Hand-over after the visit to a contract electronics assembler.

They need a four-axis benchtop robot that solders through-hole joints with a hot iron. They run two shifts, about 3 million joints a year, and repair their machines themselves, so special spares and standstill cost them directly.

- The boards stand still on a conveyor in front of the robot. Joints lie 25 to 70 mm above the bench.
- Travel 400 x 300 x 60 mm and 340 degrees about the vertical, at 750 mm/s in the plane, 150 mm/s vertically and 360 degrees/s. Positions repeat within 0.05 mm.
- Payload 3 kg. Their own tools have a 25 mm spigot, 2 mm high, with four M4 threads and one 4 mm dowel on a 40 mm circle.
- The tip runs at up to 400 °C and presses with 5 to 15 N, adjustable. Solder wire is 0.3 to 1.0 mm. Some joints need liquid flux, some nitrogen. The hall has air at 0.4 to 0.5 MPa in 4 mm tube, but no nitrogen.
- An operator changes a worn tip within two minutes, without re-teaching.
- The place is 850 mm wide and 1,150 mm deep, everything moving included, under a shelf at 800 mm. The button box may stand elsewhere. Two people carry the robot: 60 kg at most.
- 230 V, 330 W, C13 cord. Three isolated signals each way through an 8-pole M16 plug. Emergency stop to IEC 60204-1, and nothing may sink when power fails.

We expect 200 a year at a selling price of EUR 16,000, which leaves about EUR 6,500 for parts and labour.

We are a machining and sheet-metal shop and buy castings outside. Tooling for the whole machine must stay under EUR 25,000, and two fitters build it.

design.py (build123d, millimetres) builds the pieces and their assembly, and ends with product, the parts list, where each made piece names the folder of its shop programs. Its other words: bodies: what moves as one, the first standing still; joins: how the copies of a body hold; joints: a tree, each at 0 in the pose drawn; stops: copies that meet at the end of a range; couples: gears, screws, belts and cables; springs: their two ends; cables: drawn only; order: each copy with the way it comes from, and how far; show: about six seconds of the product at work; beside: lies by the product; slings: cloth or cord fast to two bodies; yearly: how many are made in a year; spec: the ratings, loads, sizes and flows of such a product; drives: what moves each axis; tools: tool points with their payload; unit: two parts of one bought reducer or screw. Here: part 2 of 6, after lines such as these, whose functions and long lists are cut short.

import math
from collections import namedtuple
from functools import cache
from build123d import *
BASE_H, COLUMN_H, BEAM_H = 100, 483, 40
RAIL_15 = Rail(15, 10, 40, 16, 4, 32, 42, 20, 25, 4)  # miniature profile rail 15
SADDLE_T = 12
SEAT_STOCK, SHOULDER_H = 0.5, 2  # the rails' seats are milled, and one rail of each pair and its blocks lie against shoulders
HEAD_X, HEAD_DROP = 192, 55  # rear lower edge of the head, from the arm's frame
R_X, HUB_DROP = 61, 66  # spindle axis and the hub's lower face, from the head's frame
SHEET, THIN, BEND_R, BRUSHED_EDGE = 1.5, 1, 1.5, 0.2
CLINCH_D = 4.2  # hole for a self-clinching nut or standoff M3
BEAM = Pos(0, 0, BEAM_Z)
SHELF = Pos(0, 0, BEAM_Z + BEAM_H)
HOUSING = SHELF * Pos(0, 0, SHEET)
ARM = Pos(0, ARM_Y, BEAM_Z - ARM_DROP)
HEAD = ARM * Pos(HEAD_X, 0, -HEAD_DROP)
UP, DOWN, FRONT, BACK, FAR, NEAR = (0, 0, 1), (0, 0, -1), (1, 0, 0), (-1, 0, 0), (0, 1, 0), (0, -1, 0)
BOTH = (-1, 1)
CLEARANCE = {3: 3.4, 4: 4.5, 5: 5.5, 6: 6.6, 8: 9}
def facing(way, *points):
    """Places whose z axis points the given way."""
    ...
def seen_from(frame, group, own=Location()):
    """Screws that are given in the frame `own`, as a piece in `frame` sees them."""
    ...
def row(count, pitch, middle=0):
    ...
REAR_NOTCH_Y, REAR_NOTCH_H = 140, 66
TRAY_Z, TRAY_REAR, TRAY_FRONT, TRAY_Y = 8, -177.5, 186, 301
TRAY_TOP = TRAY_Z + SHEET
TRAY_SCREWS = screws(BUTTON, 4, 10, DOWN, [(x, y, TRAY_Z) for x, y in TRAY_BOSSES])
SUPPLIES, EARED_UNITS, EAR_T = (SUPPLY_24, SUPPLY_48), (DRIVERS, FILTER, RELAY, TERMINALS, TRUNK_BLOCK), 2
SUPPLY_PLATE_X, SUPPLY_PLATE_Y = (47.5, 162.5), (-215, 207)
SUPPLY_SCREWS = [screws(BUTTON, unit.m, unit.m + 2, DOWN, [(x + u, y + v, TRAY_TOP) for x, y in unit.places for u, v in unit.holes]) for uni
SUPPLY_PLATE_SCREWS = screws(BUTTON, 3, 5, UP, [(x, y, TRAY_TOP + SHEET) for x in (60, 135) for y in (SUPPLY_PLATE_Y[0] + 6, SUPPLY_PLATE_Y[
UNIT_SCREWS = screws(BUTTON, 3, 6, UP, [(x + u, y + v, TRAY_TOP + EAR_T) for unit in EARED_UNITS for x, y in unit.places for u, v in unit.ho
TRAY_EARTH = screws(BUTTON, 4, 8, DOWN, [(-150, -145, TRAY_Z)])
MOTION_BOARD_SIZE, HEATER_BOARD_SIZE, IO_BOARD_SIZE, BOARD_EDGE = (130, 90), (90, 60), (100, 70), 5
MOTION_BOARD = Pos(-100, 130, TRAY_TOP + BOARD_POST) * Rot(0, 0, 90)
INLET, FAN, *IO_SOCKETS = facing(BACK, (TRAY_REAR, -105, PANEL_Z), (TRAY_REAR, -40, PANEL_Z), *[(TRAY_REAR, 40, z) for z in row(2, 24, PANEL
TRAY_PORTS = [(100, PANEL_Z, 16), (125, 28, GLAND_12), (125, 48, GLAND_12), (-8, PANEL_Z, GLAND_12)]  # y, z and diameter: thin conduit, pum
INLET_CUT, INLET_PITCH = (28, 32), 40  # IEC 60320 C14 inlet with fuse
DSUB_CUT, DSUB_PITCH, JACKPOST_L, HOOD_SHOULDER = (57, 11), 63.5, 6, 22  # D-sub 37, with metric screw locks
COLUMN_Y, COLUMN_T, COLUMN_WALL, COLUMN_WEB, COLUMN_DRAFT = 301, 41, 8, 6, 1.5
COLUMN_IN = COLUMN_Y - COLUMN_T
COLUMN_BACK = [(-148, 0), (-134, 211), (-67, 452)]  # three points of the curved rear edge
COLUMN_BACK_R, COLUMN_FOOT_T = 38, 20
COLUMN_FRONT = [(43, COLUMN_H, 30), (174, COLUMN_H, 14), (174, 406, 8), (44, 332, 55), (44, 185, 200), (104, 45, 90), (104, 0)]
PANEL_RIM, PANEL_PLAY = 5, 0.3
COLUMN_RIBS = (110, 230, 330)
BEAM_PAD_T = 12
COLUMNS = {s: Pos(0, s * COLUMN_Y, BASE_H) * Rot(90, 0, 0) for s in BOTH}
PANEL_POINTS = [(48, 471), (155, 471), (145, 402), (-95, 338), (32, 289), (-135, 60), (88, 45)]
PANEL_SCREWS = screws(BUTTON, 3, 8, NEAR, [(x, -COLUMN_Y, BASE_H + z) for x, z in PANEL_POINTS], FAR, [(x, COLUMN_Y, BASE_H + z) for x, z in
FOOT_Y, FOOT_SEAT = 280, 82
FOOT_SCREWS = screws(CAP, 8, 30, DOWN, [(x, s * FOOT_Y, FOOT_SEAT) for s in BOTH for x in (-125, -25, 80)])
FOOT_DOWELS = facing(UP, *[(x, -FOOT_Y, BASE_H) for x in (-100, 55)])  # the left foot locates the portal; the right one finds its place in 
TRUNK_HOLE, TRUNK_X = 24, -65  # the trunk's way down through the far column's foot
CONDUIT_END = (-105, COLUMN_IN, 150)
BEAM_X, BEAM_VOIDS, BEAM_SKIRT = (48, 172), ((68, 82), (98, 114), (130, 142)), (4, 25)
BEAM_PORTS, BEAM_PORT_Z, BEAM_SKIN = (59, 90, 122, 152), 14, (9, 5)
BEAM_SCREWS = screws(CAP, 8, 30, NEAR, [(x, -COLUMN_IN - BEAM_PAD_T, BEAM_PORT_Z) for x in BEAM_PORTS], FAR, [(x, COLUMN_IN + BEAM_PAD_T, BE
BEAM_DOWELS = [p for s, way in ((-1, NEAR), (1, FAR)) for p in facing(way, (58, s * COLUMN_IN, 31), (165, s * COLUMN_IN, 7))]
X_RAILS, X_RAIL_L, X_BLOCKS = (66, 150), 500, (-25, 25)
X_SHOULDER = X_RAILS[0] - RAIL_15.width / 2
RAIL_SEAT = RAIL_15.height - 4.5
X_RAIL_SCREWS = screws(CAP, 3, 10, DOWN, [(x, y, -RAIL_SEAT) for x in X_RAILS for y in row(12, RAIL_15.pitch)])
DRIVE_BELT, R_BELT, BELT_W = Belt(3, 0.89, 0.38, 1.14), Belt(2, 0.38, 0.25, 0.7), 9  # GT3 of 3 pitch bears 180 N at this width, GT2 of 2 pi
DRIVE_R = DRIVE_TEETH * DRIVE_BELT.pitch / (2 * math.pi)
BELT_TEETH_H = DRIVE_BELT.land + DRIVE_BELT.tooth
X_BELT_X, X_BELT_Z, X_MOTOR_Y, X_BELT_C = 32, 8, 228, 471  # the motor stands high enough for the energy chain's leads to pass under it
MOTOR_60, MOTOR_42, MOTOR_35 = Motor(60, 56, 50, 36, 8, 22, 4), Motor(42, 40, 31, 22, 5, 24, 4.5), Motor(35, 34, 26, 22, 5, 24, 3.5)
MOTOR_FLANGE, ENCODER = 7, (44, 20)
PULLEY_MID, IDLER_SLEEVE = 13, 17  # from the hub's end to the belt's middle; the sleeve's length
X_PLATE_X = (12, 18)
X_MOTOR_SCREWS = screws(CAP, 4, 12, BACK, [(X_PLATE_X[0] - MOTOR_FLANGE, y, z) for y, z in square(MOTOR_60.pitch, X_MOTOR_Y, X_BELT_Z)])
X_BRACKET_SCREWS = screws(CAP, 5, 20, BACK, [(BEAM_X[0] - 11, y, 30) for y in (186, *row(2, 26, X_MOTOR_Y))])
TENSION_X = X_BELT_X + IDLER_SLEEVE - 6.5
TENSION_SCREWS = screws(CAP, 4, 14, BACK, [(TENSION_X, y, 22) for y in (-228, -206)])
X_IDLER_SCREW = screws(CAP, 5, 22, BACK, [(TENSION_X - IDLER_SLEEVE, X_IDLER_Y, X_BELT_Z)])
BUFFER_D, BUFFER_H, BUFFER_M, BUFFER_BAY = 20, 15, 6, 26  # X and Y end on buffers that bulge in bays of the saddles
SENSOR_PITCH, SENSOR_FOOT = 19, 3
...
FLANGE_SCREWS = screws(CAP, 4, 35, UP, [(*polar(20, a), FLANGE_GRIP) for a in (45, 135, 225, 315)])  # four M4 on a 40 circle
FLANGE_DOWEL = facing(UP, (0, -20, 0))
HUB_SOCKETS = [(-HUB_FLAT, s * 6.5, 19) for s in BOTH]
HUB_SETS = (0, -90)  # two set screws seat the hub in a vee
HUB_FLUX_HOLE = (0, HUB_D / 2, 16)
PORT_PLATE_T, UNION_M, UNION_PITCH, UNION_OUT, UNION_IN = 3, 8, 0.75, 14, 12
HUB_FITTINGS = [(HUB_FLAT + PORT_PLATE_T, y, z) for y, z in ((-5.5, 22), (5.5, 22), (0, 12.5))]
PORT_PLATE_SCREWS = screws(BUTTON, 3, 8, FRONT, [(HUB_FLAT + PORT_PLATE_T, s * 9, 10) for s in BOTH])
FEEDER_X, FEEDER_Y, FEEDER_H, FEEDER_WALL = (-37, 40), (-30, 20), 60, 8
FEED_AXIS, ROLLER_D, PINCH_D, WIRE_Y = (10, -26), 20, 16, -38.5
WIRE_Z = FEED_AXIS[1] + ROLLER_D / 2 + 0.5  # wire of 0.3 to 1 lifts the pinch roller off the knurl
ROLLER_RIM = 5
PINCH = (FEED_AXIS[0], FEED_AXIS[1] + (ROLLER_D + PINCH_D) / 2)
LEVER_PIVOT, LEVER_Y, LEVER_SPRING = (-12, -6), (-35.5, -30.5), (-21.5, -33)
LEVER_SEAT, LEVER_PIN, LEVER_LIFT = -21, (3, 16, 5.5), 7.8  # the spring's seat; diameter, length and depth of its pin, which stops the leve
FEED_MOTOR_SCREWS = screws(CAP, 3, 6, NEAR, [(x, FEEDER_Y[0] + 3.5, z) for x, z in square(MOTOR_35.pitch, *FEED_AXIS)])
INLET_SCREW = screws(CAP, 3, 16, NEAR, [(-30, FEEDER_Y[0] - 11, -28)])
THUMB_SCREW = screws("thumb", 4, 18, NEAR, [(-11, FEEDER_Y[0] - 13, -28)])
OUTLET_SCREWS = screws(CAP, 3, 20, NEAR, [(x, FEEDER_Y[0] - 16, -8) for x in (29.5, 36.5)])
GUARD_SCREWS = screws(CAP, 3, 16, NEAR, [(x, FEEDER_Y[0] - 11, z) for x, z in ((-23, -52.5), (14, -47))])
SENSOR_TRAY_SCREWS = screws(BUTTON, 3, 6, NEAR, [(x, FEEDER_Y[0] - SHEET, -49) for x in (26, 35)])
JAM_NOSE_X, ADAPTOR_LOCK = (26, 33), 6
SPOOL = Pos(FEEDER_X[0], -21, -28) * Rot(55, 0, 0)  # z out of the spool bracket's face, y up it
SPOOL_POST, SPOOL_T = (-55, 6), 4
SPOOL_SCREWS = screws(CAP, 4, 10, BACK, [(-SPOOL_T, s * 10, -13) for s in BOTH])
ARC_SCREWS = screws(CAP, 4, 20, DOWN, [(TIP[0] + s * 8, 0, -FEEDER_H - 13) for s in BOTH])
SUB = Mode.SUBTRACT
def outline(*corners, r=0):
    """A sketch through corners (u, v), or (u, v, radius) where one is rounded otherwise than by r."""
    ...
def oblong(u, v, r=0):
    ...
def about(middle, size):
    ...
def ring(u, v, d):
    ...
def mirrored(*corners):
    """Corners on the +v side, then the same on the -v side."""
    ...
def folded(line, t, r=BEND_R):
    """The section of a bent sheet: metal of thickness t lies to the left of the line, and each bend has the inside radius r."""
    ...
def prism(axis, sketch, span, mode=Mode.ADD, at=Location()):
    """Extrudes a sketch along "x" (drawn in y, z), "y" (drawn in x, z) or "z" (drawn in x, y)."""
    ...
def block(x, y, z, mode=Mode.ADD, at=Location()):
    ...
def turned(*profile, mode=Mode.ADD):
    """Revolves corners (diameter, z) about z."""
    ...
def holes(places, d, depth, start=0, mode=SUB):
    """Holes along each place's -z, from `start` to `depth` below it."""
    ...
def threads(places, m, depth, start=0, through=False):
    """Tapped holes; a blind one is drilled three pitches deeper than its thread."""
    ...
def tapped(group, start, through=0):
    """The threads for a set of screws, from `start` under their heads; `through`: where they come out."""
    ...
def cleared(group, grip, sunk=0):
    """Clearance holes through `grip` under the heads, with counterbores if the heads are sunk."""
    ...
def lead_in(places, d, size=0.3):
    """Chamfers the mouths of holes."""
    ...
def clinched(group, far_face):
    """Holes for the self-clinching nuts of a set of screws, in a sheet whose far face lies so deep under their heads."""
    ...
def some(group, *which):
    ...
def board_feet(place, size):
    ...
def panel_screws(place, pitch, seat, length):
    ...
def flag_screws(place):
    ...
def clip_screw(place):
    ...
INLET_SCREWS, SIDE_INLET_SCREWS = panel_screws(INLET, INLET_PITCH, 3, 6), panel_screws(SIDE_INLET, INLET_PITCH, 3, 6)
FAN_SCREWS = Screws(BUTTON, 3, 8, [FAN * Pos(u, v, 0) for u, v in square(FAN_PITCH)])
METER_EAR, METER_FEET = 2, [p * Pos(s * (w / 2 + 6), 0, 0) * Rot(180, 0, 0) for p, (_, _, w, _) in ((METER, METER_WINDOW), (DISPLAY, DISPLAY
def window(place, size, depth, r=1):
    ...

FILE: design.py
def make_tray():
    with BuildPart() as tray:
        rear, wall_y = TRAY_REAR + SHEET + BEND_R, REAR_NOTCH_Y + 10
        prism("z", outline(*mirrored((rear, wall_y, 0), (rear, 172, 0), (-184, 172), (-184, TRAY_Y, 10), (110, TRAY_Y), (TRAY_FRONT, 205)), r=3), (TRAY_Z, TRAY_TOP))
        prism("y", folded([(TRAY_REAR, REAR_NOTCH_H + 4), (TRAY_REAR, TRAY_Z), (rear + 5, TRAY_Z)], SHEET), (-wall_y, wall_y))
        for s in BOTH:  # bend reliefs
            block((TRAY_REAR, rear + 2), (s * wall_y, s * (wall_y + SHEET)), (TRAY_Z, TRAY_TOP), SUB)
        for group in (TRAY_SCREWS, TRAY_EARTH, FAN_SCREWS):
            cleared(group, SHEET)
        clinched(UNIT_SCREWS, EAR_T + SHEET)
        clinched(SUPPLY_PLATE_SCREWS, 2 * SHEET)
        holes([p for group in SUPPLY_SCREWS for p in group.places], 10, 0, -SHEET)  # room for the heads under the supply plate
        holes(board_feet(MOTION_BOARD, MOTION_BOARD_SIZE), CLINCH_D, SHEET)
        window(INLET, INLET_CUT, SHEET)
        clinched(INLET_SCREWS, 3 + SHEET)
        for socket in IO_SOCKETS:
            window(socket, DSUB_CUT, SHEET)
            cleared(panel_screws(socket, DSUB_PITCH, 0, 6), SHEET)
        for y, z, d in TRAY_PORTS:
            holes(facing(BACK, (TRAY_REAR, y, z)), d, SHEET)
        for u, length in zip(row(5, 6.5), (22, 30, 34, 30, 22)):  # fan grille
            window(FAN * Pos(u, 0, 0), (4, length), SHEET, 1.9)
        for y in row(10, 12, -30):  # cooling air comes in from below
            prism("z", oblong((-150, -110), about(y, 4), 1.9), (TRAY_Z, TRAY_TOP), SUB)
    return tray.part


def make_supply_plate():
    with BuildPart() as plate:
        prism("z", oblong(SUPPLY_PLATE_X, SUPPLY_PLATE_Y, 3), (TRAY_TOP, TRAY_TOP + SHEET))
        for group in (*SUPPLY_SCREWS, SUPPLY_PLATE_SCREWS):
            cleared(group, SHEET)
    return plate.part


@cache
def column_profile(below=0):
    """The column's side outline; `below` carries its foot on downward."""
    (x0, _), middle, top = COLUMN_BACK
    with BuildSketch() as side:
        with BuildLine():
            ThreePointArc((x0, 0), middle, top)
            Polyline(top, *[c[:2] for c in COLUMN_FRONT[:-1]], (COLUMN_FRONT[-1][0], -below), *[(x0, -below)] * bool(below), (x0, 0))
        make_face()
        for x, y, r in [(*top, COLUMN_BACK_R), *COLUMN_FRONT[:-1]]:
            fillet(side.vertices().sort_by_distance((x, y, 0))[0], r)
    return side.sketch.faces()[0]


def column_inset(inset, floor):
    """The outline drawn in by `inset`, and cut off square at the height `floor`."""
    face = Face(column_profile(60).outer_wire().offset_2d(-inset, kind=Kind.INTERSECTION)) if inset else column_profile(60)
    face = face.intersect(oblong((-300, 300), (floor, 600))).faces()[0]
    return face if face.normal_at().Z > 0 else -face


@cache
def column_outside(stock=0):
    lean = math.tan(math.radians(COLUMN_DRAFT))
    with BuildPart() as body:
        loft([column_inset(0, -stock - 1.2 * bool(stock)), Pos(0, 0, -COLUMN_T - stock) * column_inset((COLUMN_T + stock) * lean, -stock)], ruled=True)
    return body.part


def beam_screws_in_column():
    return some(seen_from(COLUMNS[-1], BEAM_SCREWS, BEAM), 0, 1, 2, 3)


def beam_dowels_in_column():
    return [COLUMNS[-1].inverse() * BEAM * p * Rot(180, 0, 0) for p in BEAM_DOWELS[:2]]


@cache
def column_pocket(stock=0):
    """The ribbed hollow behind the blue panel."""
    depth, lean = COLUMN_T - COLUMN_WEB, math.tan(math.radians(COLUMN_DRAFT + 0.5))
    with BuildPart() as pocket:
        loft([column_inset(COLUMN_WALL, COLUMN_FOOT_T), Pos(0, 0, -depth) * column_inset(COLUMN_WALL + depth * lean, COLUMN_FOOT_T + depth * lean)], ruled=True)
        fillet(pocket.edges().group_by(Axis.Z)[0], 3)
        for y in COLUMN_RIBS:
            prism("x", outline((y - 9, -depth - 1), (y + 9, -depth - 1), (y + 4, -depth, 3), (y + 2.5, -16, 2), (y - 2.5, -16, 2), (y - 4, -depth, 3)), (-200, 200), SUB)
        box_points = [(p.position.X, p.position.Y) for p in seen_from(COLUMNS[-1], SIDE_BOX_SCREWS, SIDE_BOX).places]
        with Locations(*[(x, y, -depth / 2) for x, y in PANEL_POINTS + box_points]):
            Cone(8, 6.5, depth, mode=SUB)
        with Locations(*[(p.position.X, p.position.Y, -depth + (BEAM_PAD_T - COLUMN_WEB + stock) / 2) for p in beam_screws_in_column().places]):
            Cone(12, 11, BEAM_PAD_T - COLUMN_WEB + stock, mode=SUB)
        with Locations(*[(p.position.X, p.position.Y, -depth + 3.5) for p in beam_dowels_in_column()]):
            Cone(9, 7.5, 7, mode=SUB)
    return pocket.part


@cache
def column():
    near = COLUMNS[-1]
    with BuildPart() as part:
        add(column_outside())
        add(column_pocket(), mode=SUB)
        prism("z", column_inset(PANEL_RIM, -5), (-SHEET, 0), SUB)
        tapped(some(seen_from(near, PANEL_SCREWS), *range(len(PANEL_POINTS))), SHEET)
        tapped(seen_from(near, SIDE_BOX_SCREWS, SIDE_BOX), 2 * SHEET)
        cleared(beam_screws_in_column(), BEAM_PAD_T)
        holes(beam_dowels_in_column(), 6.02, 9)
        threads([near.inverse() * BEAM * facing(FAR, (X_BUFFER[0], -COLUMN_IN, X_BUFFER[1]))[0]], BUFFER_M, COLUMN_WEB, through=True)
        tapped(some(seen_from(near, FOOT_SCREWS), 0, 1, 2), BASE_H - FOOT_SEAT)
    return part.part


def make_left_column():
    with BuildPart() as part:
        add(column())
        holes([COLUMNS[-1].inverse() * p * Rot(180, 0, 0) for p in FOOT_DOWELS], 6.02, 10)
    return part.part


def make_right_column():
    with BuildPart() as part:
        add(column().mirror(Plane.XY))
        far = COLUMNS[1].inverse()
        holes([far * facing(NEAR, CONDUIT_END)[0]], GLAND_HOLE, COLUMN_WEB)
        holes([far * facing(DOWN, (TRUNK_X, FOOT_Y + 1, BASE_H))[0]], TRUNK_HOLE - 2, COLUMN_FOOT_T + 3)
    return part.part


def make_column_panel():
    with BuildPart() as panel:
        prism("z", column_inset(PANEL_RIM + PANEL_PLAY, 0.5), (-SHEET, 0))
        cleared(some(seen_from(COLUMNS[-1], PANEL_SCREWS), *range(len(PANEL_POINTS))), SHEET)
        cleared(seen_from(COLUMNS[-1], SIDE_BOX_SCREWS, SIDE_BOX), 2 * SHEET)
    return panel.part


# ================================================================ beam and X drive
X_SEATS = [(X_SHOULDER, X_SHOULDER + RAIL_15.width + 5), about(X_RAILS[1], RAIL_15.width + 5)]


def beam_section():
    """As extruded, with stock on the rails' seats and on the shoulder."""
    (rear, front), (skirt_t, skirt_h) = BEAM_X, BEAM_SKIRT
    (shoulder, first), (second, last), low = *X_SEATS, -SEAT_STOCK
    ridge = [(shoulder - 5, 0), (shoulder - 5, -SHOULDER_H), (shoulder + SEAT_STOCK, -SHOULDER_H, 0.4), (shoulder + SEAT_STOCK, low, 0.4)]
    pads = [(x, z, 0) for x, z in ((first - 2, low), (first - 1, 0), (second + 1, 0), (second + 2, low), (last - 2, low), (last - 1, 0))]
    section = outline((rear, 0), *ridge, *pads, (front - skirt_t, 0, 2), (front - skirt_t, -skirt_h), (front, -skirt_h), (front, BEAM_H), (rear, BEAM_H), r=1)
    return Face(section.outer_wire(), [oblong(x, (BEAM_SKIN[0], BEAM_H - BEAM_SKIN[1]), 3).outer_wire() for x in BEAM_VOIDS])


def make_beam():
    with BuildPart() as beam:
        prism("y", beam_section(), (-COLUMN_IN, COLUMN_IN))
        for seat in X_SEATS:
            block(seat, (-COLUMN_IN, COLUMN_IN), (-SHOULDER_H - 1, 0), SUB)
        tapped(BEAM_SCREWS, BEAM_PAD_T)
        holes(BEAM_DOWELS, 5.98, 9)
        tapped(X_RAIL_SCREWS, RAIL_SEAT)
        tapped(X_SENSOR_SCREWS, SENSOR_FOOT)
        tapped(X_BRACKET_SCREWS, 11)
        tapped(TENSION_SCREWS, BEAM_X[0] - TENSION_X)
        tapped(seen_from(BEAM, SHELF_SCREWS, SHELF), SHEET)
        tapped(seen_from(BEAM, CHASSIS_SCREWS, HOUSING), 2 * SHEET)
        tapped(seen_from(BEAM, PUMP_FOOT_SCREWS, PUMP), 2 * SHEET + 7.5)
        valves, grip = seen_from(BEAM, VALVE_SCREWS, HOUSING), 2 * SHEET + 4.5
        tapped(some(valves, 0), grip)
        tapped(some(valves, 1), grip, grip + BEAM_SKIN[1])
    return beam.part


def make_x_motor_bracket():
    with BuildPart() as bracket:
        y0, y1 = about(X_MOTOR_Y, MOTOR_60.side)
        low, bridge, top = X_BELT_Z - MOTOR_60.side / 2, X_BELT_Z + 14, X_BELT_Z + MOTOR_60.side / 2
        prism("x", outline((y0, low), (y1, low), (y1, top), (178, top), (178, bridge), (y0, bridge, 8.2), r=2), X_PLATE_X)
        prism("x", oblong((178, y1), (bridge, top), 2), (X_PLATE_X[1], BEAM_X[0]))
        holes(facing(BACK, (X_PLATE_X[0], X_MOTOR_Y, X_BELT_Z)), MOTOR_60.pilot + 0.1, 2.5)
        holes(facing(BACK, (X_PLATE_X[0], X_MOTOR_Y, X_BELT_Z)), 24, 6)
        tapped(some(X_MOTOR_SCREWS, 0, 2), MOTOR_FLANGE, MOTOR_FLANGE + 6)
        tapped(some(X_MOTOR_SCREWS, 1, 3), MOTOR_FLANGE)
        cleared(X_BRACKET_SCREWS, 11, sunk=25)
    return bracket.part


def make_tension_plate():
    with BuildPart() as plate:
        prism("x", outline((-254, X_BELT_Z - 10), (-234, X_BELT_Z - 10), (-234, 12, 6), (-196, 12), (-196, 32), (-254, 32), r=4), (TENSION_X, BEAM_X[0]))
        for p in TENSION_SCREWS.places:  # slots: the plate is drawn outward to tighten the belt
            prism("x", oblong(about(p.position.Y, 10), about(p.position.Z, 4.6), 2.3), (TENSION_X, BEAM_X[0]), SUB)
        tapped(X_IDLER_SCREW, IDLER_SLEEVE, IDLER_SLEEVE + BEAM_X[0] - TENSION_X)
    return plate.part


# ================================================================ shelf, top housing, pump and side box
def make_shelf():
    with BuildPart() as shelf:
        (rear, front), bend = SHELF_X, SHEET + BEND_R
        block((rear + bend, front - bend), (bend - SHELF_Y, SHELF_Y - bend), (0, SHEET))
        prism("y", folded([(front - 10, 0), (front, 0), (front, SHELF_LIP)], SHEET), (bend + 1 - SHELF_Y, SHELF_Y - bend - 1))
        prism("x", folded([(-SHELF_Y, SHELF_LIP), (-SHELF_Y, 0), (SHELF_Y, 0), (SHELF_Y, SHELF_LIP)], SHEET), (rear + bend + 1, front - bend - 1))
        for s in BOTH:
            prism("y", folded([(rear, SHELF_LIP), (rear, 0), (rear + 10, 0)], SHEET), (s * (HOUSING_Y + 2), s * (SHELF_Y - bend - 1)))
            block((rear, rear + bend + 2), (s * (HOUSING_Y + 2 - SHEET), s * (HOUSING_Y + 2)), (0, SHEET), SUB)  # bend relief
        cleared(SHELF_SCREWS, SHEET)
        cleared(seen_from(SHELF, CHASSIS_SCREWS, HOUSING), 2 * SHEET)
        cleared(seen_from(SHELF, PUMP_FOOT_SCREWS, PUMP), 12)
        cleared(seen_from(SHELF, VALVE_SCREWS, HOUSING), 12)
        cleared(X_GUARD_SCREWS, SHEET)
        holes([Pos(*LOOP_HOLE[:2], SHEET)], LOOP_HOLE[2], SHEET)
    return shelf.part


def make_x_guard():
    with BuildPart() as guard:
        prism("y", folded([(GUARD_FRONT, GUARD_FLOOR), (GUARD_WALL, GUARD_FLOOR), (GUARD_WALL, -SHEET), (GUARD_FLANGE, -SHEET)], SHEET), (-GUARD_Y, GUARD_WALL_END))
        prism("z", oblong((GUARD_WALL + BEND_R + 1, GUARD_FRONT), (GUARD_WALL_END, GUARD_Y)), (GUARD_FLOOR - SHEET, GUARD_FLOOR))  # the floor goes on under the motor
        prism("z", oblong(*(about(c, LOOP_HOLE[2] + 6) for c in LOOP_HOLE[:2]), 8), (-SHEET, 0), SUB)  # room for the grommet
        clinched(X_GUARD_SCREWS, 2 * SHEET)
        posts = [(CHAIN_FIXED * p).position for p in CHAIN_SCREWS.places]
        holes([Pos(p.X, p.Y, 0) for p in posts], CLINCH_D, SHEET)
        holes([Pos(p.X, p.Y, GUARD_FLOOR) for p in posts], 8, SHEET)  # the driver's way to the end bracket's screws
        holes(facing(FRONT, (GUARD_WALL, *GUARD_PORT[:2])), GUARD_PORT[2], SHEET)
    return guard.part


def make_housing_chassis():
    with BuildPart() as chassis:
        rear, front = HOUSING_REAR + THIN, HOUSING_FRONT - THIN
        line = [(rear, 97), (rear, HOUSING_LOW), (HOUSING_STEP, HOUSING_LOW), (HOUSING_STEP, 0), (front, 0), (front, 110)]
        prism("y", folded(line, SHEET), about(0, 2 * HOUSING_Y - 7))
        for group in (CHASSIS_SCREWS, FLOOR_SCREWS, HOUSING_EARTH):
            cleared(group, SHEET)
        clinched(SHELL_SCREWS, THIN + SHEET)
        cleared(VALVE_SCREWS, 4.5 + SHEET)
        cleared(REGULATOR_SCREWS, SHEET)
        holes([REGULATOR_AT * Pos(0, 0, REGULATOR_BODY + SHEET)], 31, SHEET)
        holes(board_feet(HEATER_BOARD, HEATER_BOARD_SIZE) + METER_FEET, CLINCH_D, SHEET)
        holes([Pos(*LOOP_HOLE[:2], SHEET)], LOOP_HOLE[2], SHEET)
        holes(facing(BACK, CONDUIT_START), GLAND_HOLE + 0.4, SHEET)
        for y, z, d in REAR_PORTS:
            holes(facing(BACK, (rear, y, z)), d, SHEET)
        for y, z, w, h in (METER_WINDOW, DISPLAY_WINDOW):
            window(facing(FRONT, (front, y, z))[0], (w + 0.6, h + 0.6), SHEET)
    return chassis.part


def make_housing_wrap():
    with BuildPart() as wrap:
        prism("y", folded(HOUSING_LINE, THIN), about(0, 2 * (HOUSING_Y - THIN)))
        knob_y, knob_z = REGULATOR.places[0]  # the slot is open below, so that the hood lifts off over the regulator's knob
        prism("x", oblong(about(knob_y, 37), (-10, knob_z + 18.5), 3), (HOUSING_FRONT - 5, HOUSING_FRONT + 5), SUB)
        cleared(SHELL_SCREWS, THIN)
        for y, z, w, h in (METER_WINDOW, DISPLAY_WINDOW):
            window(facing(FRONT, (HOUSING_FRONT, y, z))[0], (w + 2, h + 2), THIN)
    return wrap.part


@cache
def make_left_housing_side():
    with BuildPart() as side:
        bend = THIN + BEND_R
        front, *roof, lip = HOUSING_LINE
        corners = [front, *[(*c, bend) for c in roof], lip, (HOUSING_REAR + bend, lip[1]), (HOUSING_REAR + bend, HOUSING_LOW), (HOUSING_STEP, HOUSING_LOW, 2), (HOUSING_STEP, front[1], 2)]
        prism("y", outline(*corners), (-HOUSING_Y, THIN - HOUSING_Y))
        prism("z", folded([(HOUSING_REAR, 16 - HOUSING_Y), (HOUSING_REAR, -HOUSING_Y), (HOUSING_REAR + 10, -HOUSING_Y)], THIN), (HOUSING_LOW, lip[1] - 1.5))
        cleared(SHELL_SCREWS, THIN)
    return side.part


def make_right_housing_side():
    with BuildPart() as side:
        add(make_left_housing_side().mirror(Plane.XZ))
    return side.part


def make_pump_chassis():
    with BuildPart() as chassis:
        _, width, height = PUMP_SIZE
        y, top, bend = width / 2 - THIN, height - 3, SHEET + BEND_R
        prism("y", folded([(-PUMP_WALL, top), (-PUMP_WALL, 0), (PUMP_WALL, 0), (PUMP_WALL, top)], SHEET), about(0, 2 * (y - bend - 1)))
        for a in BOTH:  # ears for the cover's screws
            for b in BOTH:
                line = [(a * PUMP_WALL, b * (y - 10)), (a * PUMP_WALL, b * y), (a * (PUMP_WALL - 12), b * y)]
                prism("z", folded(line[:: a * b], SHEET), about(40, 16))
        clinched(PUMP_COVER_SCREWS, THIN + SHEET)
        cleared(PUMP_FOOT_SCREWS, SHEET)
        cleared(PUMP_HEAD_SCREWS, SHEET)
        holes(facing(FRONT, (PUMP_WALL, 0, PUMP_AXIS_Z)), 34, SHEET)
        holes(facing(BACK, *[(-PUMP_WALL, y, z) for y, z in PUMP_PORTS]), 12.2, SHEET)
    return chassis.part


def make_pump_cover():
    with BuildPart() as cover:
        length, width, height = PUMP_SIZE
        prism("x", folded([(width / 2, 0), (width / 2, height), (-width / 2, height), (-width / 2, 0)], THIN), about(0, length))
        cleared(PUMP_COVER_SCREWS, THIN)
        holes(facing(NEAR, *[(x, -width / 2, z) for x, z in PUMP_VENTS]), 4.5, width)
    return cover.part


def make_side_box_chassis():
    with BuildPart() as chassis:
        _, depth, height = SIDE_BOX_SIZE
        y = 3.5 - depth
        prism("z", folded([(SIDE_WALL, y), (SIDE_WALL, 0), (-SIDE_WALL, 0), (-SIDE_WALL, y)], SHEET), (2, height - 2))
        cleared(SIDE_BOX_SCREWS, SHEET)
        holes(SIDE_STUDS, 4.99, 0, -SHEET)
        holes(board_feet(IO_BOARD, IO_BOARD_SIZE), CLINCH_D, SHEET)
        holes(some(seen_from(SIDE_BOX, PANEL_SCREWS), 5, 6).places, 7, 0, -SHEET)  # room for the heads of two panel screws
        cleared(IO_SUPPLY_SCREWS, SHEET)
        holes(facing(BACK, *[(-SIDE_WALL, y, z) for y, z in SIDE_FITTINGS]), 10.2, SHEET)
        holes([EQUIPMENT_SOCKET], 16.2, SHEET)
        window(SIDE_INLET, INLET_CUT, SHEET)
        clinched(SIDE_INLET_SCREWS, 3 + SHEET)
        for socket in SIDE_SOCKETS:
            window(socket, DSUB_CUT, SHEET)
            cleared(panel_screws(socket, DSUB_PITCH, 0, 6), SHEET)
        cleared(SIDE_EARTH, SHEET)
    return chassis.part


def make_side_box_cover():
    with BuildPart() as cover:
        length, depth, height = SIDE_BOX_SIZE
        prism("x", folded([(-0.5, height), (-depth, height), (-depth, 0), (-0.5, 0)], SHEET), about(0, length))
        cleared(SIDE_COVER_SCREWS, SHEET)
        holes([SIDE_COVER_STUD], 3.99, 0, -SHEET)
    return cover.part


# ================================================================ carriage
def x_buffer_bays():
    for s in BOTH:
        prism("z", oblong(about(X_BUFFER[0], BUFFER_BAY), sorted((s * X_STOP_Y, s * COLUMN_IN)), 3.2), (Y_SADDLE_Z, SADDLE_TOP), SUB)

def make_x_saddle():
    with BuildPart() as saddle:
        (rear, front), tip, ear = X_SADDLE_X, CHAIN_X - CHAIN_FOOT[0] / 2 - 2, about(CHAIN_MOVING.position.Y + CHAIN_HOLES[1], EAR_W)
        plan = outline((rear, -SADDLE_Y), (front, -SADDLE_Y), (front, SADDLE_Y), (rear, SADDLE_Y), (rear, ear[1], 0), (tip, ear[1]), (tip, ear[0]), (rear, ear[0], 3.2), r=3)
        prism("z", plan, (X_SADDLE_Z, SADDLE_TOP))
        prism("z", oblong((tip, rear + 3.5), (ear[1], ear[1] + 7), 3.2), (X_SADDLE_Z, SADDLE_TOP), SUB)  # the ear's root is relieved for the motor bracket
        x_buffer_bays()
        shoulder = X_RAILS[0] - RAIL_15.block_w / 2
        block((shoulder - 4, shoulder), (-SADDLE_Y, SADDLE_Y), (SADDLE_TOP, SADDLE_TOP + SHOULDER_H))
        (x0, x1), (y0, y1), end = about(DUCT_X, CABLE_WAY[0]), about(0, CABLE_WAY[0]), CABLE_SLOT[1] + 2
        block((tip, Y_SADDLE_X[0] - 2), (-SADDLE_Y, SADDLE_Y), (X_SADDLE_Z, SADDLE_TOP - SADDLE_STEP), SUB)
        start, jog, (v0, v1) = 32, (44, 51), about(CABLE_MOUTH_Y, CABLE_WAY[0])  # the groove passes between the belt clamp's screws
        way = outline((start, v0, 6.5), (jog[0] + 1, v0, 6.5), (jog[1] + 1, y0, 3), (x1, y0, 28), (x1, end, 6.5), (x0, end, 6.5), (x0, y1, 12), (jog[1], y1, 6.5), (jog[0], v1, 3), (start, v1, 6.5))
        prism("z", way, (X_SADDLE_Z, X_SADDLE_Z + CABLE_WAY[1]), SUB)
        cleared(X_BLOCK_SCREWS, 6.5, sunk=5.5)
        tapped(SADDLE_SCREWS, 6.5, 6.5 + SADDLE_T)
        holes(SADDLE_DOWELS, 6.02, 0, -SADDLE_T)
        grip = X_CLAMP_SCREWS.places[0].position.Z - SADDLE_TOP
        tapped(X_CLAMP_SCREWS, grip, grip + SADDLE_T)
        tapped(seen_from(Location(), CHAIN_SCREWS, CHAIN_MOVING), CHAIN_FOOT[2], CHAIN_FOOT[2] + SADDLE_STEP)
        tapped(flag_screws(X_FLAG), THIN)
    return saddle.part


def make_y_saddle():
    with BuildPart() as saddle:
        prism("z", oblong(Y_SADDLE_X, (-SADDLE_Y, SADDLE_Y), 3), (Y_SADDLE_Z, X_SADDLE_Z))
        shoulder = Y_RAILS[0] - RAIL_15.block_w / 2
        block(Y_SADDLE_X, (shoulder - 2.5, shoulder), (Y_SADDLE_Z - SHOULDER_H, Y_SADDLE_Z))
        prism("z", oblong(about(DUCT_X, CABLE_WAY[0]), CABLE_SLOT, 3.5), (Y_SADDLE_Z, X_SADDLE_Z), SUB)
        x_buffer_bays()
        prism("z", oblong((Y_STOP_X, HEAD_X), about(Y_BUFFER[0], BUFFER_BAY), 3.2), (Y_SADDLE_Z, X_SADDLE_Z), SUB)
        cleared(Y_BLOCK_SCREWS, 6.5, sunk=5.5)
        cleared(Y_HOLDER_SCREWS, 6.5, sunk=5.5)
        cleared(SADDLE_SCREWS, 6.5, sunk=5.5)
        holes(SADDLE_DOWELS, 5.98, SADDLE_T)
        holes([STRIKER], STRIKER_D - 0.02, SADDLE_T)
        tapped(DUCT_SCREWS, DUCT_FLANGE_T)
        tapped(flag_screws(Y_FLAG), THIN)
    return saddle.part


def duct_shape(wall):
    """It slants out past the rail, and turns to the rear beside the spine."""
    width, depth = (size + 2 * wall for size in DUCT_WINDOW)
    (x0, x1), (a0, a1), (b0, b1), mouth = about(DUCT_X, width), *(about(y, depth) for y in DUCT_Y), DUCT_X - DUCT_R
    inner, outer = about(DUCT_R, width)
    with BuildPart() as shape:
        prism("y", outline((x0, Y_SADDLE_Z), (x0, -inner, inner), (mouth, -inner), (mouth, -outer), (x1, -outer, outer), (x1, Y_SADDLE_Z)), (a0, b1))
        prism("x", outline((a0, Y_SADDLE_Z), (b0, 0, 10), (b0, -outer), (b1, -outer), (b1, 0, 10), (a1, Y_SADDLE_Z)), (mouth, x1), Mode.INTERSECT)
    return shape.part


def make_cable_duct():
    with BuildPart() as duct:
        add(duct_shape(DUCT_WALL))
        prism("z", oblong(about(DUCT_X, DUCT_WINDOW[0] + 2 * DUCT_WALL), (15, DUCT_Y[0]), 2), (Y_SADDLE_Z - DUCT_FLANGE_T, Y_SADDLE_Z))
        add(duct_shape(0), mode=SUB)
        cleared(DUCT_SCREWS, DUCT_FLANGE_T)
    return duct.part


def make_x_belt_holder():
    with BuildPart() as holder:
        prism("z", oblong(about(X_BELT_X, 24), about(X_CLAMP_Y, CLAMP_L), 2), (SADDLE_TOP, X_BELT_RUN + BELT_TEETH_H))
        block(about(X_BELT_X, BELT_W + 0.6), about(X_CLAMP_Y, CLAMP_L + 2), (X_BELT_RUN - DRIVE_BELT.back, X_BELT_RUN + 2), SUB)  # the belt lies in a groove of its own depth
        cleared(X_CLAMP_SCREWS, X_CLAMP_SCREWS.places[0].position.Z - SADDLE_TOP)
    return holder.part


def make_y_belt_holder():
    with BuildPart() as holder:
        face, land, edge = DRIVE_R + DRIVE_BELT.back, DRIVE_R - BELT_TEETH_H, Y_BELT_Z + BELT_W / 2 + 0.3  # the belt lies in a step of its own depth
        section = outline((face, -10), (TROUGH[0] - 0.7, -10), (TROUGH[0] - 0.7, 1), (14, 1), (14, Y_SADDLE_Z), (land, Y_SADDLE_Z), (land, edge), (face, edge))
        prism("x", section, about(Y_CLAMP_X, 34))
        tapped(Y_CLAMP_SCREWS, CLAMP_T, CLAMP_T + 8)
        tapped(Y_HOLDER_SCREWS, 6.5)
    return holder.part


def make_home_flag():
    with BuildPart() as flag:
        prism("x", folded([(-FLAG_FOOT - 2, 0), (THIN / 2, 0), (THIN / 2, 11)], THIN, THIN), about(0, FLAG_L))
        for s in BOTH:
            block((s * FLAG_BLADE / 2, s * FLAG_L), (-THIN, THIN), (FLAG_SHOULDER, FLAG_L), SUB)
        cleared(flag_screws(Location()), THIN)
    return flag.part


def make_z_home_flag():
    with BuildPart() as flag:
        foot, blade = NUT_Z + 4, Z_SENSOR[1] + THIN / 2
        prism("x", folded([(-0.5, foot), (blade, foot), (blade, Z_SENSOR[2] + 2)], THIN, THIN), about(Z_AXIS[0], 20))
        holes([Pos(*Z_AXIS, foot + THIN)], 18.6, THIN)
        cleared(some(NUT_SCREWS, 0, 1), THIN)
    return flag.part


# ================================================================ Y arm
def spine_section():
    """As extruded, with stock on the rails' seats and on the shoulder."""
    inner, (trough_y, trough_h), shoulder = SPINE_Y - SPINE_LEG, TROUGH, Y_SHOULDER + SEAT_STOCK
    leg = [(SPINE_Y, 12 - SPINE_H), (SPINE_Y + 4.5, 12 - SPINE_H), (SPINE_Y + 4.5, -SPINE_H), (inner, -SPINE_H), (inner, -SPINE_SLAB)]
    top = [(-SPINE_Y, SHOULDER_H), (shoulder, SHOULDER_H, 0.4), (shoulder, SEAT_STOCK, 0.4), (-trough_y, SEAT_STOCK), (-trough_y, -trough_h), (trough_y, -trough_h), (trough_y, SEAT_STOCK), (SPINE_Y, SEAT_STOCK)]
    return outline(*top, *leg, *[(-y, z) for y, z in reversed(leg)], r=0.8)


def make_spine():
    with BuildPart() as spine:
        prism("x", spine_section(), SPINE_X)
        block(SPINE_X, (Y_SHOULDER, SPINE_Y + 1), (0, SHOULDER_H + 1), SUB)
        prism("z", oblong(LOOP_ROOM, (SPINE_Y, SPINE_Y + 30), 6.5), (-SPINE_H, 14 - SPINE_H), SUB)
        tapped(Y_RAIL_SCREWS, RAIL_SEAT)
        tapped(END_STOP_SCREWS, END_STOP_T)
        holes(facing(DOWN, (Y_MOTOR_X, 0, -SPINE_SLAB)), MOTOR_60.pilot + 0.1, 2.5)
        holes(facing(DOWN, (Y_MOTOR_X, 0, -SPINE_SLAB)), 23, SPINE_SLAB - TROUGH[1])
        tapped(Y_MOTOR_SCREWS, MOTOR_FLANGE)
        tapped(JUNCTION_SCREWS, 4)
        prism("z", oblong(about(Y_IDLER_X, 11), about(0, 5.6), 2.8), (-SPINE_SLAB, -TROUGH[1]), SUB)  # the idler slides to tighten the belt
        tapped(seen_from(ARM, HEAD_SCREWS, HEAD), HEAD_PLATE_T - 5.5)
        holes(SPINE_DOWELS, 3.98, 7)
        tapped(END_CAP_SCREWS, SHEET)
        tapped(clip_screw(SPINE_CLIP), 2 * CLIP_T)
        for p in ARM_COVER_SCREWS.places:
            threads([p * Pos(0, 0, -THIN - ARM_POST_L)], 3, SPINE_LEG, through=p.position.Z < -SPINE_SLAB)
    return spine.part


def make_end_stop():
    with BuildPart() as stop:
        top = ARM_LID_TOP + 1
        prism("x", outline((-ARM_COVER_Y, ARM_SEAM + 0.3), (ARM_COVER_Y, ARM_SEAM + 0.3), (ARM_COVER_Y, top, 3), (-ARM_COVER_Y, top, 3), r=1), (SPINE_X[0] - END_STOP_T, SPINE_X[0]))
        cleared(END_STOP_SCREWS, END_STOP_T)
        threads(facing(FRONT, (SPINE_X[0], 0, END_BUFFER_Z)), BUFFER_M, END_STOP_T, through=True)
    return stop.part


def make_arm_cover():
    with BuildPart() as cover:
        (knee, low), (front, high) = ARM_SLOPE
        y, bend = ARM_COVER_Y, THIN + BEND_R
        prism("x", folded([(-y, ARM_SEAM), (-y, low), (y, low), (y, ARM_SEAM)], THIN), (ARM_COVER_X[0], knee - 2))
        for s in BOTH:
            cheek = outline((knee - 2, low + bend), (knee + 3, low + bend), (front, high, 2), (front, ARM_SEAM), (knee - 2, ARM_SEAM))
            prism("y", cheek, (s * y, s * (y - THIN)))
        prism("y", folded([(knee - 10, low), (knee, low), (front, high)], THIN), about(0, 2 * (y - bend - 1)))
        cleared(ARM_COVER_SCREWS, THIN)
    return cover.part


def arm_lid(s):
    with BuildPart() as lid:
        line = [(s * ARM_COVER_Y, ARM_SEAM + 0.3), (s * ARM_COVER_Y, ARM_LID_TOP), (s * ARM_LIP[s], ARM_LID_TOP)]
        prism("x", folded(line[::s], THIN), (SPINE_X[0] + 0.3, ARM_COVER_X[1]))
        cleared(ARM_COVER_SCREWS, THIN)
    return lid.part


def make_left_arm_lid():
    return arm_lid(-1)


def make_right_arm_lid():
    return arm_lid(1)


def make_arm_end_cap():
    with BuildPart() as cap:
        y = ARM_COVER_Y - THIN - 0.3
        prism("x", oblong((-y, y), (ARM_COVER_LOW + THIN + 0.3, ARM_SEAM), 2), (ARM_COVER_X[0], SPINE_X[0]))
        cleared(END_CAP_SCREWS, SHEET)
    return cap.part


# ================================================================ head
def nose(rear, corners, inset=0, r=0):
    """A plan with two cut front corners, drawn in by `inset`."""
    (x0, y0), (x1, y1) = corners
    slope = math.atan2(y0 - y1, x1 - x0)
    return mirrored((rear, y0 - inset, 0), (x0 - inset * math.tan(slope / 2), y0 - inset, r), (x1 - inset, y1 - inset * math.tan(math.pi / 4 - slope / 2), r))


def make_head_plate():
    with BuildPart() as plate:
        y, top = HEAD_Y - THIN, HEAD_H - FRAME_T
        half = [(TONGUE_Y, 0), (TONGUE_Y, FRAME_T, 3), (y, FRAME_T), (y, top), (TONGUE_Y, top, 3), (TONGUE_Y, HEAD_H)]
        prism("x", outline(*half, *[(-c[0], *c[1:]) for c in reversed(half)]), (0, HEAD_PLATE_T))
        prism("x", oblong(about(Z_AXIS[1], 44), (Z_MOTOR_Z - 12, HEAD_H + 10), 3.5), (2.5, HEAD_PLATE_T), SUB)  # room for the Z motor
        cleared(HEAD_SCREWS, HEAD_PLATE_T, sunk=5.5)
        holes([HEAD.inverse() * ARM * p for p in SPINE_DOWELS], 4.02, 0, -HEAD_PLATE_T)
        cleared(Z_BRACKET_SCREWS, HEAD_PLATE_T)
        holes(facing(BACK, (0, *HEAD_CABLE_HOLE[:2])), HEAD_CABLE_HOLE[2], HEAD_PLATE_T)
        holes(facing(BACK, (0, Y_SENSOR[1], Y_SENSOR[2] + 12)), 7, HEAD_PLATE_T)
        through = [(HEAD_PLATE_T, p.position.Y, p.position.Z) for group in (Z_RAIL_SCREWS, Z_SENSOR_SCREWS, Y_SENSOR_SCREWS) for p in group.places]
        threads(facing(FRONT, *through), 3, HEAD_PLATE_T, through=True)
        threads(facing(FRONT, (HEAD_PLATE_T, *Y_BUFFER)), BUFFER_M, HEAD_PLATE_T, through=True)
        tapped(FRAME_SCREWS, FRAME_T - 4.5)
        tapped(HEAD_COVER_SCREWS, THIN)
    return plate.part


def make_cover_frame():
    with BuildPart() as frame:
        prism("z", outline(*nose(0, HEAD_NOSE, r=THIN + BEND_R)), (0, FRAME_T))
        (x0, y0), (x1, y1) = [c[:2] for c in nose(0, SLIDE_NOSE, -1.5)[1:3]]
        y0 += 0.8  # the slide cover's screw heads pass here
        gate = TONGUE_Y + 3.2
        room = mirrored((-8, gate, 0), (16, gate), (21, 44), (38, 44), (45, y0), (x0, y0), (x1, y1))
        prism("z", outline(*room, r=3.5), (0, FRAME_T), SUB)
        start, (length, width, depth) = HEAD_PLATE_T + 1, FRAME_RELIEF
        prism("z", oblong((start, start + length), about(Z_RAIL_Y, width), 3.2), (FRAME_T - depth, FRAME_T), SUB)
        cleared(some(FRAME_SCREWS, 0, 1), FRAME_T - 4.5, sunk=4.5)
        threads([Pos(x, y, FRAME_T) for x, y in TOP_POINTS], 3, FRAME_T, through=True)
    return frame.part


def make_head_cover():
    with BuildPart() as cover:
        prism("z", folded([c[:2] for c in reversed(nose(0, HEAD_NOSE))], THIN), (FRAME_T + 0.4, HEAD_H - FRAME_T - 0.4))
        cleared(HEAD_COVER_SCREWS, THIN)
    return cover.part


def make_head_top():
    with BuildPart() as top:
        prism("z", outline(*nose(0, HEAD_NOSE, r=THIN + BEND_R)), (HEAD_H, HEAD_H + TOP_PLATE_T))
        prism("z", ring(*Z_AXIS, 30), (HEAD_H + TOP_PLATE_T, HEAD_H + TOP_PLATE_T + TOP_BOSS_H))
        holes([Pos(*Z_AXIS, HEAD_H + TOP_PLATE_T + TOP_BOSS_H)], 11, TOP_PLATE_T + TOP_BOSS_H)
        holes(facing(DOWN, (*Z_AXIS, HEAD_H)), Z_BRAKE[0] + 1, 2.5)  # room for the brake
        cleared(TOP_SCREWS, TOP_PLATE_T)
    return top.part


def make_z_knob():
    with BuildPart() as knob:
        turned((5.02, 0), (10, 0), (10, 10), (23, 10), (24, 10.5), (24, 19.5), (23, 20), (5.02, 20))
        threads(facing(FAR, (0, 12, 15)), 3, 12, through=True)
    return knob.part


def make_z_bracket():
    with BuildPart() as bracket:
        x, y = Z_AXIS
        top, low, seat = Z_MOTOR_Z - 6, Z_BEARING_Z + 0.1, Z_BEARING_Z + Z_BEARING[2]  # the bearing stands 0.1 proud for its retainer
        lug = seat + 2
        web = outline((HEAD_PLATE_T, low), (x + 12, low), (x + 12, lug), (HEAD_PLATE_T + 5, lug), (HEAD_PLATE_T + 5, top), (HEAD_PLATE_T, top))
        prism("y", web, about(y, 24))
        block(about(x, 39), about(y, 39), (top, Z_MOTOR_Z))
        axis = [Pos(x, y, Z_MOTOR_Z)]
        holes(axis, MOTOR_42.pilot + 0.1, 2.5)
        holes(axis, 17.5, Z_MOTOR_Z - lug)
        holes(axis, 14, Z_MOTOR_Z - low)
        holes(facing(DOWN, (x, y, low)), Z_BEARING[1] + 0.01, seat - low)
        lead_in(facing(DOWN, (x, y, low)), Z_BEARING[1] + 0.01)
        tapped(RETAINER_SCREWS, RETAINER_T)
        cleared(Z_MOTOR_SCREWS, 6)
        tapped(Z_BRACKET_SCREWS, HEAD_PLATE_T, HEAD_PLATE_T + 5)
    return bracket.part


def make_bearing_retainer():
    with BuildPart() as retainer:
        prism("z", oblong(*(about(c, 24) for c in Z_AXIS), 2), (Z_BEARING_Z - RETAINER_T, Z_BEARING_Z))
        holes([Pos(*Z_AXIS, Z_BEARING_Z)], 14, RETAINER_T)
        cleared(RETAINER_SCREWS, RETAINER_T)
    return retainer.part


def make_z_slide():
    with BuildPart() as slide:
        y, top = 1 - SLIDE_NOSE[0][1], Z_BLOCKS[1] + 17.5
        shape = outline((y, -13), (-15, -13), (-15, 54), (-24.5, 54, 3.5), (-24.5, 74), (-20.5, 80), (-20.5, top), (-48, top), (-48, 78), (-43, 73, 3.5), (-43, 46), (y, 38, 3.5), r=1)
        prism("x", shape, SLIDE_X)
        thickness = SLIDE_X[1] - SLIDE_X[0]
        cleared(Z_BLOCK_SCREWS, thickness)
        cleared(SLIDE_SCREWS, thickness - 5.5, sunk=5.5)
        holes(SLIDE_DOWELS, 4.02, 0, -thickness)
        tapped(some(SLIDE_COVER_SCREWS, 0), THIN)
    return slide.part


def make_spindle_housing():
    with BuildPart() as housing:
        low, top = QUILL_Z
        prism("z", outline(*nose(SLIDE_X[1], SLIDE_NOSE, THIN, 3)), QUILL_Z)
        holes([Pos(R_X, 0, top)], R_BEARING[1] + 0.01, top - R_BEARING_Z[0])
        holes([Pos(R_X, 0, top)], 33, top - low)
        threads([Pos(x, y, top) for x, y in (*R_POSTS, R_CORNER)], 4, 10)
        holes(facing(DOWN, (R_X, STOP_PIN_R, low)), STOP_PIN_D - 0.02, 7)
        tapped(SLIDE_SCREWS, SLIDE_X[1] - SLIDE_X[0] - 5.5)
        holes(SLIDE_DOWELS, 3.98, 7)
        lead_in([Pos(R_X, 0, top)], R_BEARING[1] + 0.01)
        tapped(some(SLIDE_COVER_SCREWS, 1, 2, 3), THIN)
    return housing.part


def make_nut_plate():
    with BuildPart() as plate:
        body = nose(SLIDE_X[1] + 0.5, SLIDE_NOSE, THIN + 0.5, 3)
        x, (y0, y1) = SLIDE_X[1] + 0.5, about(Z_AXIS[1], 30)
        prism("z", outline(*body, (x, y0, 0), (13, y0, 3), (13, y1, 3), (x, y1, 3.5)), (QUILL_Z[1], NUT_Z))
        holes([Pos(R_X, 0, NUT_Z)], 33, NUT_PLATE_T)
        holes([Pos(*Z_AXIS, NUT_Z)], 10, NUT_PLATE_T)
        holes([Pos(x, y, NUT_Z) for x, y in R_POSTS], CLEARANCE[4], NUT_PLATE_T)
        cleared(NUT_PLATE_SCREW, NUT_PLATE_T - 4.5, sunk=4.5)
        threads([Pos(p.position.X, p.position.Y, NUT_Z) for p in NUT_SCREWS.places], 3, NUT_PLATE_T, through=True)
    return plate.part


def make_r_motor_plate():
    with BuildPart() as plate:
        (x0, x1), (y0, y1) = (about(c, MOTOR_42.side - 1) for c in R_MOTOR)
        prism("z", outline((x0, y0), (39.5, y0, 3.5), (39.5, -28), (83, -28), (83, 28), (x1, y1), (x0, y1), r=3), R_PLATE_Z)
        thickness = R_PLATE_Z[1] - R_PLATE_Z[0]
        holes([Pos(*R_MOTOR, R_PLATE_Z[1])], MOTOR_42.pilot + 0.1, thickness)
        holes([Pos(*R_CABLE_HOLE[:2], R_PLATE_Z[1])], R_CABLE_HOLE[2], thickness)
        holes(R_PLATE_SCREWS.places, 5.2, thickness)  # oversize: the plate is pushed over to tighten the belt
        cleared(R_MOTOR_SCREWS, thickness)
        holes([Pos(*R_SENSOR, R_PLATE_Z[1])], CLEARANCE[5], thickness)
    return plate.part


def make_slide_cover():
    with BuildPart() as cover:
        prism("z", folded([c[:2] for c in reversed(nose(SLIDE_COVER_X, SLIDE_NOSE))], THIN), SLIDE_COVER_Z)
        prism("y", oblong((0, SLIDE_X[1] + 1), (35, 80), 1), (-HEAD_Y, HEAD_Y), SUB)
        cleared(SLIDE_COVER_SCREWS, THIN)
    return cover.part


def make_spindle():
    with BuildPart() as spindle:
        (low, top), d, collar = SPINDLE_Z, R_BEARING[0], HUB_H - HUB_DROP
        seat = R_BEARING_Z[0]
        turned((SPINDLE_BORE, low), (d - 1, low), (d - 0.02, low + 0.5), (d - 0.02, collar), (25, collar), (25, seat), (d + 0.01, seat), (d + 0.01, top - 7), (d, top - 7), (d, top - 0.7), (d - 1.4, top), (SPINDLE_BORE, top))
        for angle in HUB_SETS:  # sunk flats for the set screws of hub and pulley
            block((-8, 8), (d / 2 - 1, d), about(HUB_SET_Z - HUB_DROP, 8), SUB, Rot(0, 0, angle))
        block((-8, 8), (d / 2 - 1, d), (R_BELT_Z - 3, top), SUB)  # this one also keys the home vane
    return spindle.part


def make_home_vane():
    with BuildPart() as vane:
        d = R_BEARING[0]
        prism("z", ring(0, 0, 2 * VANE_R), (0, THIN))
        block((-VANE_R, 0), about(0, 2 * VANE_R), (0, THIN), SUB)
        prism("z", ring(0, 0, LOCK_NUT[0]), (0, THIN))
        holes([Pos(0, 0, THIN)], d + 0.2, THIN)
        block(about(0, d), (d / 2 - 0.9, d / 2 + 1), (0, THIN))
    return vane.part


# The spacers are ground to suit their pair of bearings: the outer one so that the nut plate clamps the outer rings, the inner one shorter, for a light preload with the lock nut tight
SPACER_L, SPACER_OFFSET, SPACER_STOCK = R_BEARING_Z[1] - R_BEARING_Z[0] - R_BEARING[2], 0.08, 0.2


def spacer(inner, outer, length, stock):
    with BuildPart() as tube:
        face = outer - 0.6 - 2 * stock
        turned((inner, -stock), (face, -stock), (outer, 0.3), (outer, length - 0.3), (face, length + stock), (inner, length + stock))
    return tube.part


def make_inner_spacer(stock=0):
    return spacer(R_BEARING[0] + 0.2, 24.5, SPACER_L - SPACER_OFFSET, stock)


def make_outer_spacer(stock=0):
    return spacer(33, R_BEARING[1] - 0.2, SPACER_L, stock)


Spring = namedtuple("Spring", "wire outer active_coils free_length fitted_length")


def coil(spring):
    return tube(spring.outer, spring.wire, spring.fitted_length)


# ================================================================ soldering tool
def make_hub():
    with BuildPart() as hub:
        d, pilot = R_BEARING[0] + 0.01, HUB_CHAMBER + 0.02
        turned((pilot + 1, 0), (HUB_D - 1, 0), (HUB_D, 0.5), (HUB_D, HUB_H - 0.5), (HUB_D - 1, HUB_H), (d + 1, HUB_H), (d, HUB_H - 0.5), (d, HUB_CHAMBER_H), (pilot, HUB_CHAMBER_H), (pilot, 0.5))
        for s in BOTH:
            block((s * HUB_FLAT, s * HUB_D), (-HUB_D, HUB_D), HUB_FLAT_Z, SUB)
        cleared(FLANGE_SCREWS, FLANGE_GRIP, sunk=HUB_H - FLANGE_GRIP)
        holes(facing(BACK, *HUB_SOCKETS), 8, 9)  # M8 x 1 for the connectors
        holes(facing(BACK, *HUB_SOCKETS), 7, HUB_FLAT - 2)
        holes(facing(FRONT, *HUB_FITTINGS), UNION_M + 0.2, HUB_FLAT)
        tapped(PORT_PLATE_SCREWS, PORT_PLATE_T)
        threads([Rot(0, 0, angle) * facing(FAR, (0, HUB_D / 2, HUB_SET_Z))[0] for angle in HUB_SETS], 6, HUB_D / 2 - 5, through=True)
        holes(facing(FAR, HUB_FLUX_HOLE), 4.2, HUB_D / 2)
        holes([Pos(0, -STOP_PIN_R, HUB_H)], STOP_PIN_D - 0.02, 7)
        holes([p * Rot(180, 0, 0) for p in FLANGE_DOWEL], 4.02, 6)
    return hub.part


def make_port_plate():
    with BuildPart() as plate:
        prism("x", oblong(about(0, 24), (HUB_FLAT_Z[0] + 0.5, HUB_FLAT_Z[1] - 0.5), 1.5), (HUB_FLAT, HUB_FLAT + PORT_PLATE_T))
        threads(facing(FRONT, *HUB_FITTINGS), UNION_M, PORT_PLATE_T, through=True)  # M8 x 0.75
        cleared(PORT_PLATE_SCREWS, PORT_PLATE_T)
    return plate.part


def make_feeder_housing():
    with BuildPart() as housing:
        (x0, x1), (near, far) = FEEDER_X, FEEDER_Y
        prism("y", oblong(FEEDER_X, (-FEEDER_H, 0), 6), FEEDER_Y)
        prism("z", ring(0, 0, HUB_CHAMBER - 0.04), (0, PILOT_H))
        prism("y", oblong((x0 + FEEDER_WALL, x1 - FEEDER_WALL), (FEEDER_WALL - FEEDER_H, -FEEDER_WALL), 6.5), (near + 6, far), SUB)  # room for the motor
        holes(facing(NEAR, (FEED_AXIS[0], near, FEED_AXIS[1])), MOTOR_35.pilot + 0.1, 6)
        cleared(FEED_MOTOR_SCREWS, 2.5, sunk=3.5)
        tapped(FLANGE_SCREWS, FLANGE_GRIP, FLANGE_GRIP + FEEDER_WALL)
        holes(FLANGE_DOWEL, 3.98, 6)
        tapped(ARC_SCREWS, 13, 13 + FEEDER_WALL)
        tapped(seen_from(Location(), SPOOL_SCREWS, SPOOL), SPOOL_T, SPOOL_T + FEEDER_WALL + 1)
        for group in (INLET_SCREW, THUMB_SCREW, OUTLET_SCREWS, GUARD_SCREWS, SENSOR_TRAY_SCREWS):
            tapped(group, near - group.places[0].position.Y)
        threads(facing(NEAR, (LEVER_PIVOT[0], near, LEVER_PIVOT[1])), 4, 7)
    return housing.part

def make_feed_roller():  # its rim is knurled
    with BuildPart() as roller:
        (low, top), hub = about(FEEDER_Y[0] - 1 - WIRE_Y, ROLLER_RIM), ROLLER_D - 6
        turned((5.02, 0), (hub, 0), (hub, low), (ROLLER_D, low), (ROLLER_D, top), (hub, top), (hub, 16.5), (hub - 1, 17), (5.02, 17))
        threads(facing(FAR, (0, ROLLER_D / 2 - 3, 13.5)), 3, ROLLER_D / 2 - 3, through=True)
    return roller.part


def make_pinch_lever():
    with BuildPart() as lever:
        x, z = LEVER_PIVOT
        prism("y", outline((-31, z - 3), (x - 6, z - 3, 3.5), (x - 3, z - 5), (PINCH[0] + 5, PINCH[1] - 5), (PINCH[0] + 5, PINCH[1] + 5), (x - 3, z + 5), (-31, z + 3), r=2), LEVER_Y)
        prism("y", ring(*PINCH, 8), (LEVER_Y[0] - 0.5, LEVER_Y[0]))  # seat of the pinch roller's inner ring
        holes(facing(NEAR, (x, LEVER_Y[0], z)), 5.02, 5)
        threads(facing(NEAR, (PINCH[0], LEVER_Y[0] - 0.5, PINCH[1])), 5, 5.5, through=True)
    return lever.part


LEVER_SPRING_Z = (LEVER_SEAT, LEVER_PIVOT[1] - 3)
PINCH_SPRING = Spring(0.8, 5, 7, 15, LEVER_SPRING_Z[1] - LEVER_SPRING_Z[0])  # 11 N on the wire


def make_lever_spring():
    return coil(PINCH_SPRING)


def make_inlet_guide():
    with BuildPart() as guide:
        near, step = FEEDER_Y[0], LEVER_SEAT
        prism("y", outline((-35, -35), (-4, -35), (-4, step), (-25.5, step, 1.5), (-25.5, -12.5), (-35, -12.5), r=1), (near - 13, near))
        cleared(INLET_SCREW, 11, sunk=2)
        cleared(THUMB_SCREW, 13)
        holes(facing(BACK, (-35, WIRE_Y, WIRE_Z)), 1.6, 9.5)
        holes([Pos(*LEVER_SPRING, step)], LEVER_PIN[0] - 0.02, LEVER_PIN[2])
    return guide.part


def make_outlet_guide():
    with BuildPart() as guide:
        near = FEEDER_Y[0]
        prism("x", outline((near, -4), (near - 16, -4), (near - 16, -35), (near - 13, -35), (near - 13, -21.5, 3), (near, -21.5), r=0.5), (25.5, 41.5))
        cleared(OUTLET_SCREWS, 16)
        room = outline((near + 1, -12.5), (near - 13, -12.5, 3.2), (near - 13, -26), (near + 1, -26))
        prism("x", room, (25.5, JAM_NOSE_X[1] + 0.5), SUB)  # for the jam sensor's nose
        threads(facing(FRONT, (41.5, WIRE_Y, WIRE_Z)), 6, 8, through=True)
    return guide.part


def make_outlet_nipple():
    with BuildPart() as nipple:
        turned((3.2, -6), (4.6, -6), (6, -5.3), (6, -1.6), (4.6, -1.6), (4.6, 0), (15, 0), (16, 0.5), (16, 9.5), (15, 10), (6.1, 10), (6.1, 2), (1.6, 2), (1.6, -5.2))
        threads(facing(FAR, (0, 8, ADAPTOR_LOCK)), 3, 8, through=True)
    return nipple.part


def make_tube_adaptor():  # the nipple's screw bears in its groove, and squeezes it onto the feed tube
    with BuildPart() as adaptor:
        low, top = about(ADAPTOR_LOCK - 2, 3.4)
        turned((3, 0), (5.4, 0), (6, 0.5), (6, low), (5, low), (5, top), (6, top), (6, 8), (7, 8), (7, 18), (5, 22), (5, 45), (3, 45))
    return adaptor.part


def make_feeder_guard():
    with BuildPart() as guard:
        prism("y", oblong((-28, 20), (-57, -42.5), 2), (FEEDER_Y[0] - 14, FEEDER_Y[0]))
        cleared(GUARD_SCREWS, 11, sunk=3)
    return guard.part
